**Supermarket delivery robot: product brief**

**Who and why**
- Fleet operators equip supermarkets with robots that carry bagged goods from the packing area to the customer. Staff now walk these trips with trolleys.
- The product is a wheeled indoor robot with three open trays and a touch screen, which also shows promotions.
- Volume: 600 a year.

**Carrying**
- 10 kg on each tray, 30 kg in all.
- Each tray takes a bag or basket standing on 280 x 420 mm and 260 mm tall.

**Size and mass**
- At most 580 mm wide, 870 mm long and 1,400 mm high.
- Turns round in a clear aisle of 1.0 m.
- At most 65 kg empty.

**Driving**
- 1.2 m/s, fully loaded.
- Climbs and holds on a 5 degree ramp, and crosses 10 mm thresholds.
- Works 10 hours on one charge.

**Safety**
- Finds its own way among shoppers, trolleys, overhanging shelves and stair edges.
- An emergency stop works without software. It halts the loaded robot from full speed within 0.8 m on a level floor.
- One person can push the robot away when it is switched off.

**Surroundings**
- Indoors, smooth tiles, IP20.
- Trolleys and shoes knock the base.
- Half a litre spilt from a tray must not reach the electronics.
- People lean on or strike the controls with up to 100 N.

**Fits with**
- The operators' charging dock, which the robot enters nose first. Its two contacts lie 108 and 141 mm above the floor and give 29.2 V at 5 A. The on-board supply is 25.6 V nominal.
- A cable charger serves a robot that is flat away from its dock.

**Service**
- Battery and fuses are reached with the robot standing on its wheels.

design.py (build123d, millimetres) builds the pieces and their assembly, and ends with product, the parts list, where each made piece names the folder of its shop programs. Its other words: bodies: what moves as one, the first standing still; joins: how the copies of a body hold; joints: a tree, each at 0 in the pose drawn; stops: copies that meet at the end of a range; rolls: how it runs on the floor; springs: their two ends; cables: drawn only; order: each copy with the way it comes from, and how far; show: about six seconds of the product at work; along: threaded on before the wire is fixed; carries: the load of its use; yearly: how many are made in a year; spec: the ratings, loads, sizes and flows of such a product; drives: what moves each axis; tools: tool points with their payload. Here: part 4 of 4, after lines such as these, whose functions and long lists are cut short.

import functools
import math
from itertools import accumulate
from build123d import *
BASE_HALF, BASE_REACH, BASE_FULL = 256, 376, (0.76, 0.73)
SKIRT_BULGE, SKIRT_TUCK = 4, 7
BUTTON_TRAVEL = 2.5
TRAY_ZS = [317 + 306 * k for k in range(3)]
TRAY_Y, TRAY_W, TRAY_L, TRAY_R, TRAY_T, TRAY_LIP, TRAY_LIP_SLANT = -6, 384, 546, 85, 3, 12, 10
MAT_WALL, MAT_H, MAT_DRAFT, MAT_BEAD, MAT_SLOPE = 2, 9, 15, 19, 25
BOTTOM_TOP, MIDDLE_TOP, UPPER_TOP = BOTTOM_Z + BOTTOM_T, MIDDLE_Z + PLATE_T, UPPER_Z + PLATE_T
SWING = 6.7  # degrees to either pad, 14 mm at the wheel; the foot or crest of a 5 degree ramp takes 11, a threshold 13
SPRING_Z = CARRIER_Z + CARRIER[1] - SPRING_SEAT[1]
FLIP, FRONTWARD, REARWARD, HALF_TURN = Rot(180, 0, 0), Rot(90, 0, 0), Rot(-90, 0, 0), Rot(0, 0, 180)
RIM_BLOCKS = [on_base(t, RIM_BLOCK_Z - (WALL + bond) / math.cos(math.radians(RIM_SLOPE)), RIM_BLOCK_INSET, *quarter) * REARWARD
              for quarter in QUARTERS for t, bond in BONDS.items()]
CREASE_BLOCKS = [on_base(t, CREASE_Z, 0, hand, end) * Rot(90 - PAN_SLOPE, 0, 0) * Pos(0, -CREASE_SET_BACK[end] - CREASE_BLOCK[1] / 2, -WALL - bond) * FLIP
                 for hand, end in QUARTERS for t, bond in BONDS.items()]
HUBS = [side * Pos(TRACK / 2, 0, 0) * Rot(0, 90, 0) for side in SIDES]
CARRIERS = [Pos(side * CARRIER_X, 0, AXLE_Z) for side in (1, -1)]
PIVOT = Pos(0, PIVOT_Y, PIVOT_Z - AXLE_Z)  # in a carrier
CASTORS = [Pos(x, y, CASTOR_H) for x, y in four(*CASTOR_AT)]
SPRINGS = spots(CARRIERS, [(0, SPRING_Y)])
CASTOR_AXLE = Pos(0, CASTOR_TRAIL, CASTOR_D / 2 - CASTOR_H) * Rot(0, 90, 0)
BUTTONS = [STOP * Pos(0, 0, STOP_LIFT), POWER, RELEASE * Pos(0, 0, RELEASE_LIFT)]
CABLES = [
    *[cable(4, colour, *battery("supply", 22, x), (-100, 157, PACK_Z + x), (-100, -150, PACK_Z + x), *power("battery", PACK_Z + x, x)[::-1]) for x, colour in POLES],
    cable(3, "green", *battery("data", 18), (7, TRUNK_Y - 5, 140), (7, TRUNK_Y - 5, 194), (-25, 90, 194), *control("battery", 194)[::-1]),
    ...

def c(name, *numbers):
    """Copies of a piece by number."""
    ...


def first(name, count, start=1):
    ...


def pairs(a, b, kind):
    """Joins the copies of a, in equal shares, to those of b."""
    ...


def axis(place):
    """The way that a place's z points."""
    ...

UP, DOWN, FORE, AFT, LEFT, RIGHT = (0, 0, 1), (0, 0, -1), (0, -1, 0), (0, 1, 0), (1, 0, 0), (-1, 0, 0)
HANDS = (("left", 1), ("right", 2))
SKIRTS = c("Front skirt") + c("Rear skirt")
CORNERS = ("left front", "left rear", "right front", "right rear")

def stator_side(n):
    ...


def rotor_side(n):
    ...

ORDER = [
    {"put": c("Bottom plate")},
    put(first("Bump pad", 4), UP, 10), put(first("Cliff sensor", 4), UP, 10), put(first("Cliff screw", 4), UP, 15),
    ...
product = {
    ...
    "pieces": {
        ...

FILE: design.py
        "Pivot pin": {"bought": "ISO2338 12x60"}, "Cheek dowel": {"bought": "ISO2338 5x12"}, "Pin screw": {"bought": "ISO4026 M5x10"},
    },
    "bodies": {
        "frame": c("Bottom plate"),
        **{f"{hand} carrier": c("Wheel carrier", n) + c("Axle clamp", n) + first("Clamp screw", 2, 2 * n - 1) + first("Bush", 2, 2 * n - 1) + stator_side(n)
           for hand, n in HANDS},
        **{f"{hand} wheel": rotor_side(n) for hand, n in HANDS},
        **{f"{corner_name} fork": c("Castor fork", n) for n, corner_name in enumerate(CORNERS, 1)},
        **{f"{corner_name} roller": c("Castor wheel", n) for n, corner_name in enumerate(CORNERS, 1)},
        "stop button": c("Stop cap"), "power button": c("Power cap"), "release button": c("Release cap"),
    },
    "joins": [
        # The nuts are clinched, and the knurled inserts are set hot
        *pairs(first("Bridge nut", 16), first("Castor bridge", 4), "press"), *pairs(first("Support nut", 8), first("Support", 4), "press"),
        *pairs(first("Insert", 4), first("Column block", 4), "press"), *pairs(first("Insert", 4, 5), c("Bezel"), "press"),
        *pairs(first("Insert", 2, 9), first("Chin block", 2), "press"),
        # Bushes and m6 dowels sit in reamed H7 holes, and are drawn at the holes' size
        *pairs(first("Bush", 4), first("Wheel carrier", 2), "press"), *pairs(first("Cheek dowel", 4), first("Pivot cheek", 4), "press"),
        *pairs(c("Socket insert"), c("Charge socket"), "glue"),
        *pairs(first("Hole plug", 2), first("Post", 2), "snap"),
        *pairs(first("Grommet", 2), c("Middle plate"), "snap"), *pairs(c("Grommet", 3), c("Upper plate"), "snap"),
        # ABS is bonded to ABS with methacrylate; pads, clips, socket, strips, panels, camera, caps and glass go on with adhesive tape
        *pairs(first("Tie mount", 2), c("Battery strap", 2), "glue"), *pairs(first("Trunk clip", 3), c("Spine"), "glue"),
        *pairs(first("Battery pad", 2), c("Battery cradle"), "glue"), *pairs(first("Strap pad", 2), first("Battery strap", 2), "glue"),
        *pairs(first("Bump pad", 4) + c("Tie mount", 3), c("Bottom plate"), "glue"),
        *pairs(first("Skirt block", 8), SKIRTS, "glue"), *pairs(first("Skirt tongue", 4), SKIRTS, "glue"),
        *pairs(c("Pilot lamp") + c("Contact insulator") + c("Skirt socket") + c("Tie mount", 4, 5, 6), c("Front skirt"), "glue"),
        *pairs(first("Rim block", len(RIM_BLOCKS)) + c("Camera seat"), c("Rim"), "glue"), *pairs(c("Sensor window"), c("Camera seat"), "glue"),
        *pairs(first("Crease block", len(CREASE_BLOCKS)), c("Deck pan"), "glue"), *pairs(c("Neck former") * 2, first("Spine", 2), "glue"),
        *pairs(first("Column block", 4) + first("Chin block", 2) + first("Column rib", 4) + c("Light guide") + c("Camera holder"), c("Column front"), "glue"),
        *pairs(c("Front camera"), c("Camera holder"), "glue"), *pairs(c("Front panel"), c("Light guide"), "glue"),
        *pairs(first("LED strip", 2), first("Spine", 2), "glue"), *pairs(c("Touch glass") + first("Antenna", 2), c("Bezel"), "glue"),
        *pairs(first("Post cap", 2), first("Post", 2), "glue"), *pairs(first("Post collar", 2), c("Deck"), "glue"),
        *pairs(first("Tray liner", 3), first("Tray plate", 3), "rests"),
    ],
    "joints": [
        # The spring keeps each wheel on the floor, which turns the carrier only where it is uneven
        *[{"name": f"{hand} suspension", "type": "hinge", "on": "frame", "moves": f"{hand} carrier", "at": list((place * PIVOT).position),
           "axis": LEFT, "range": [-SWING, SWING]} for (hand, _), place in zip(HANDS, CARRIERS)],
        *[{"name": f"{hand} wheel", "type": "hinge", "on": f"{hand} carrier", "moves": f"{hand} wheel", "at": list(hub.position), "axis": LEFT}
          for (hand, _), hub in zip(HANDS, HUBS)],
        *[{"name": f"{name} swivel", "type": "hinge", "on": "frame", "moves": f"{name} fork", "at": list(place.position), "axis": UP}
          for name, place in zip(CORNERS, CASTORS)],
        *[{"name": f"{name} roller", "type": "hinge", "on": f"{name} fork", "moves": f"{name} roller", "at": list((place * CASTOR_AXLE).position), "axis": LEFT}
          for name, place in zip(CORNERS, CASTORS)],
        *[{"name": name, "type": "slide", "on": "frame", "moves": name, "at": list(place.position), "axis": axis(place * FLIP), "range": [0, BUTTON_TRAVEL]}
          for name, place in zip(("stop button", "power button", "release button"), BUTTONS)],  # the first two latch in, and let go at the next push
    ],
    "springs": [{"copy": f"Wheel spring-{n}", "from": ["frame", [x, y, MIDDLE_TOP]], "to": [f"{hand} carrier", [x, y, SPRING_Z]]}
                for (hand, n), (x, y) in zip(HANDS, SPRINGS)],
    "stops": [stop for hand, n in HANDS for stop in (
        {"joint": f"{hand} suspension", "at": -SWING, "between": c("Wheel carrier", n) + c("Bump pad", 2 * n - 1)},
        {"joint": f"{hand} suspension", "at": SWING, "between": c("Wheel carrier", n) + c("Bump pad", 2 * n)})],
    # 1.2 m/s on the 140 tyre is 164 rpm, 982 degrees a second
    "drives": [{"joint": f"{hand} wheel", "by": c("Hub stator", n) + c("Hub drum", n), "rated": 8.5, "peak": 25.5, "speed": 982, "brake": True}
               for hand, n in HANDS],
    "rolls": {"along": FORE, "wheels": [[f"{hand} wheel", f"Tyre-{n}"] for hand, n in HANDS]
              + [[f"{name} roller", f"Castor wheel-{n}"] for n, name in enumerate(CORNERS, 1)]},
    "tools": [{"on": f"Tray plate-{k + 1}", "at": [0, TRAY_Y, z + TRAY_T + MAT_WALL], "payload_kg": 10} for k, z in enumerate(TRAY_ZS)],
    "carries": [{"on": c("Tray plate", n), "newtons": 100} for n in (1, 2, 3)],
    "cables": CABLES,
    "order": ORDER,
    "show": [
        {"light": True, "seconds": 0.5},
        {"move": {"roll": 700}, "seconds": 2},
        {"light": True, "seconds": 0.8},
        {"move": {f"{name} swivel": 180 for name in CORNERS}, "seconds": 0.8},
        {"move": {"roll": 0}, "seconds": 2},
    ],
    "spec": {"size": [2 * (BASE_HALF + SKIRT_BULGE), 785, 1258], "grams": 48000, "volts": 25.6, "run_hours": 10, "ip": 20},
}
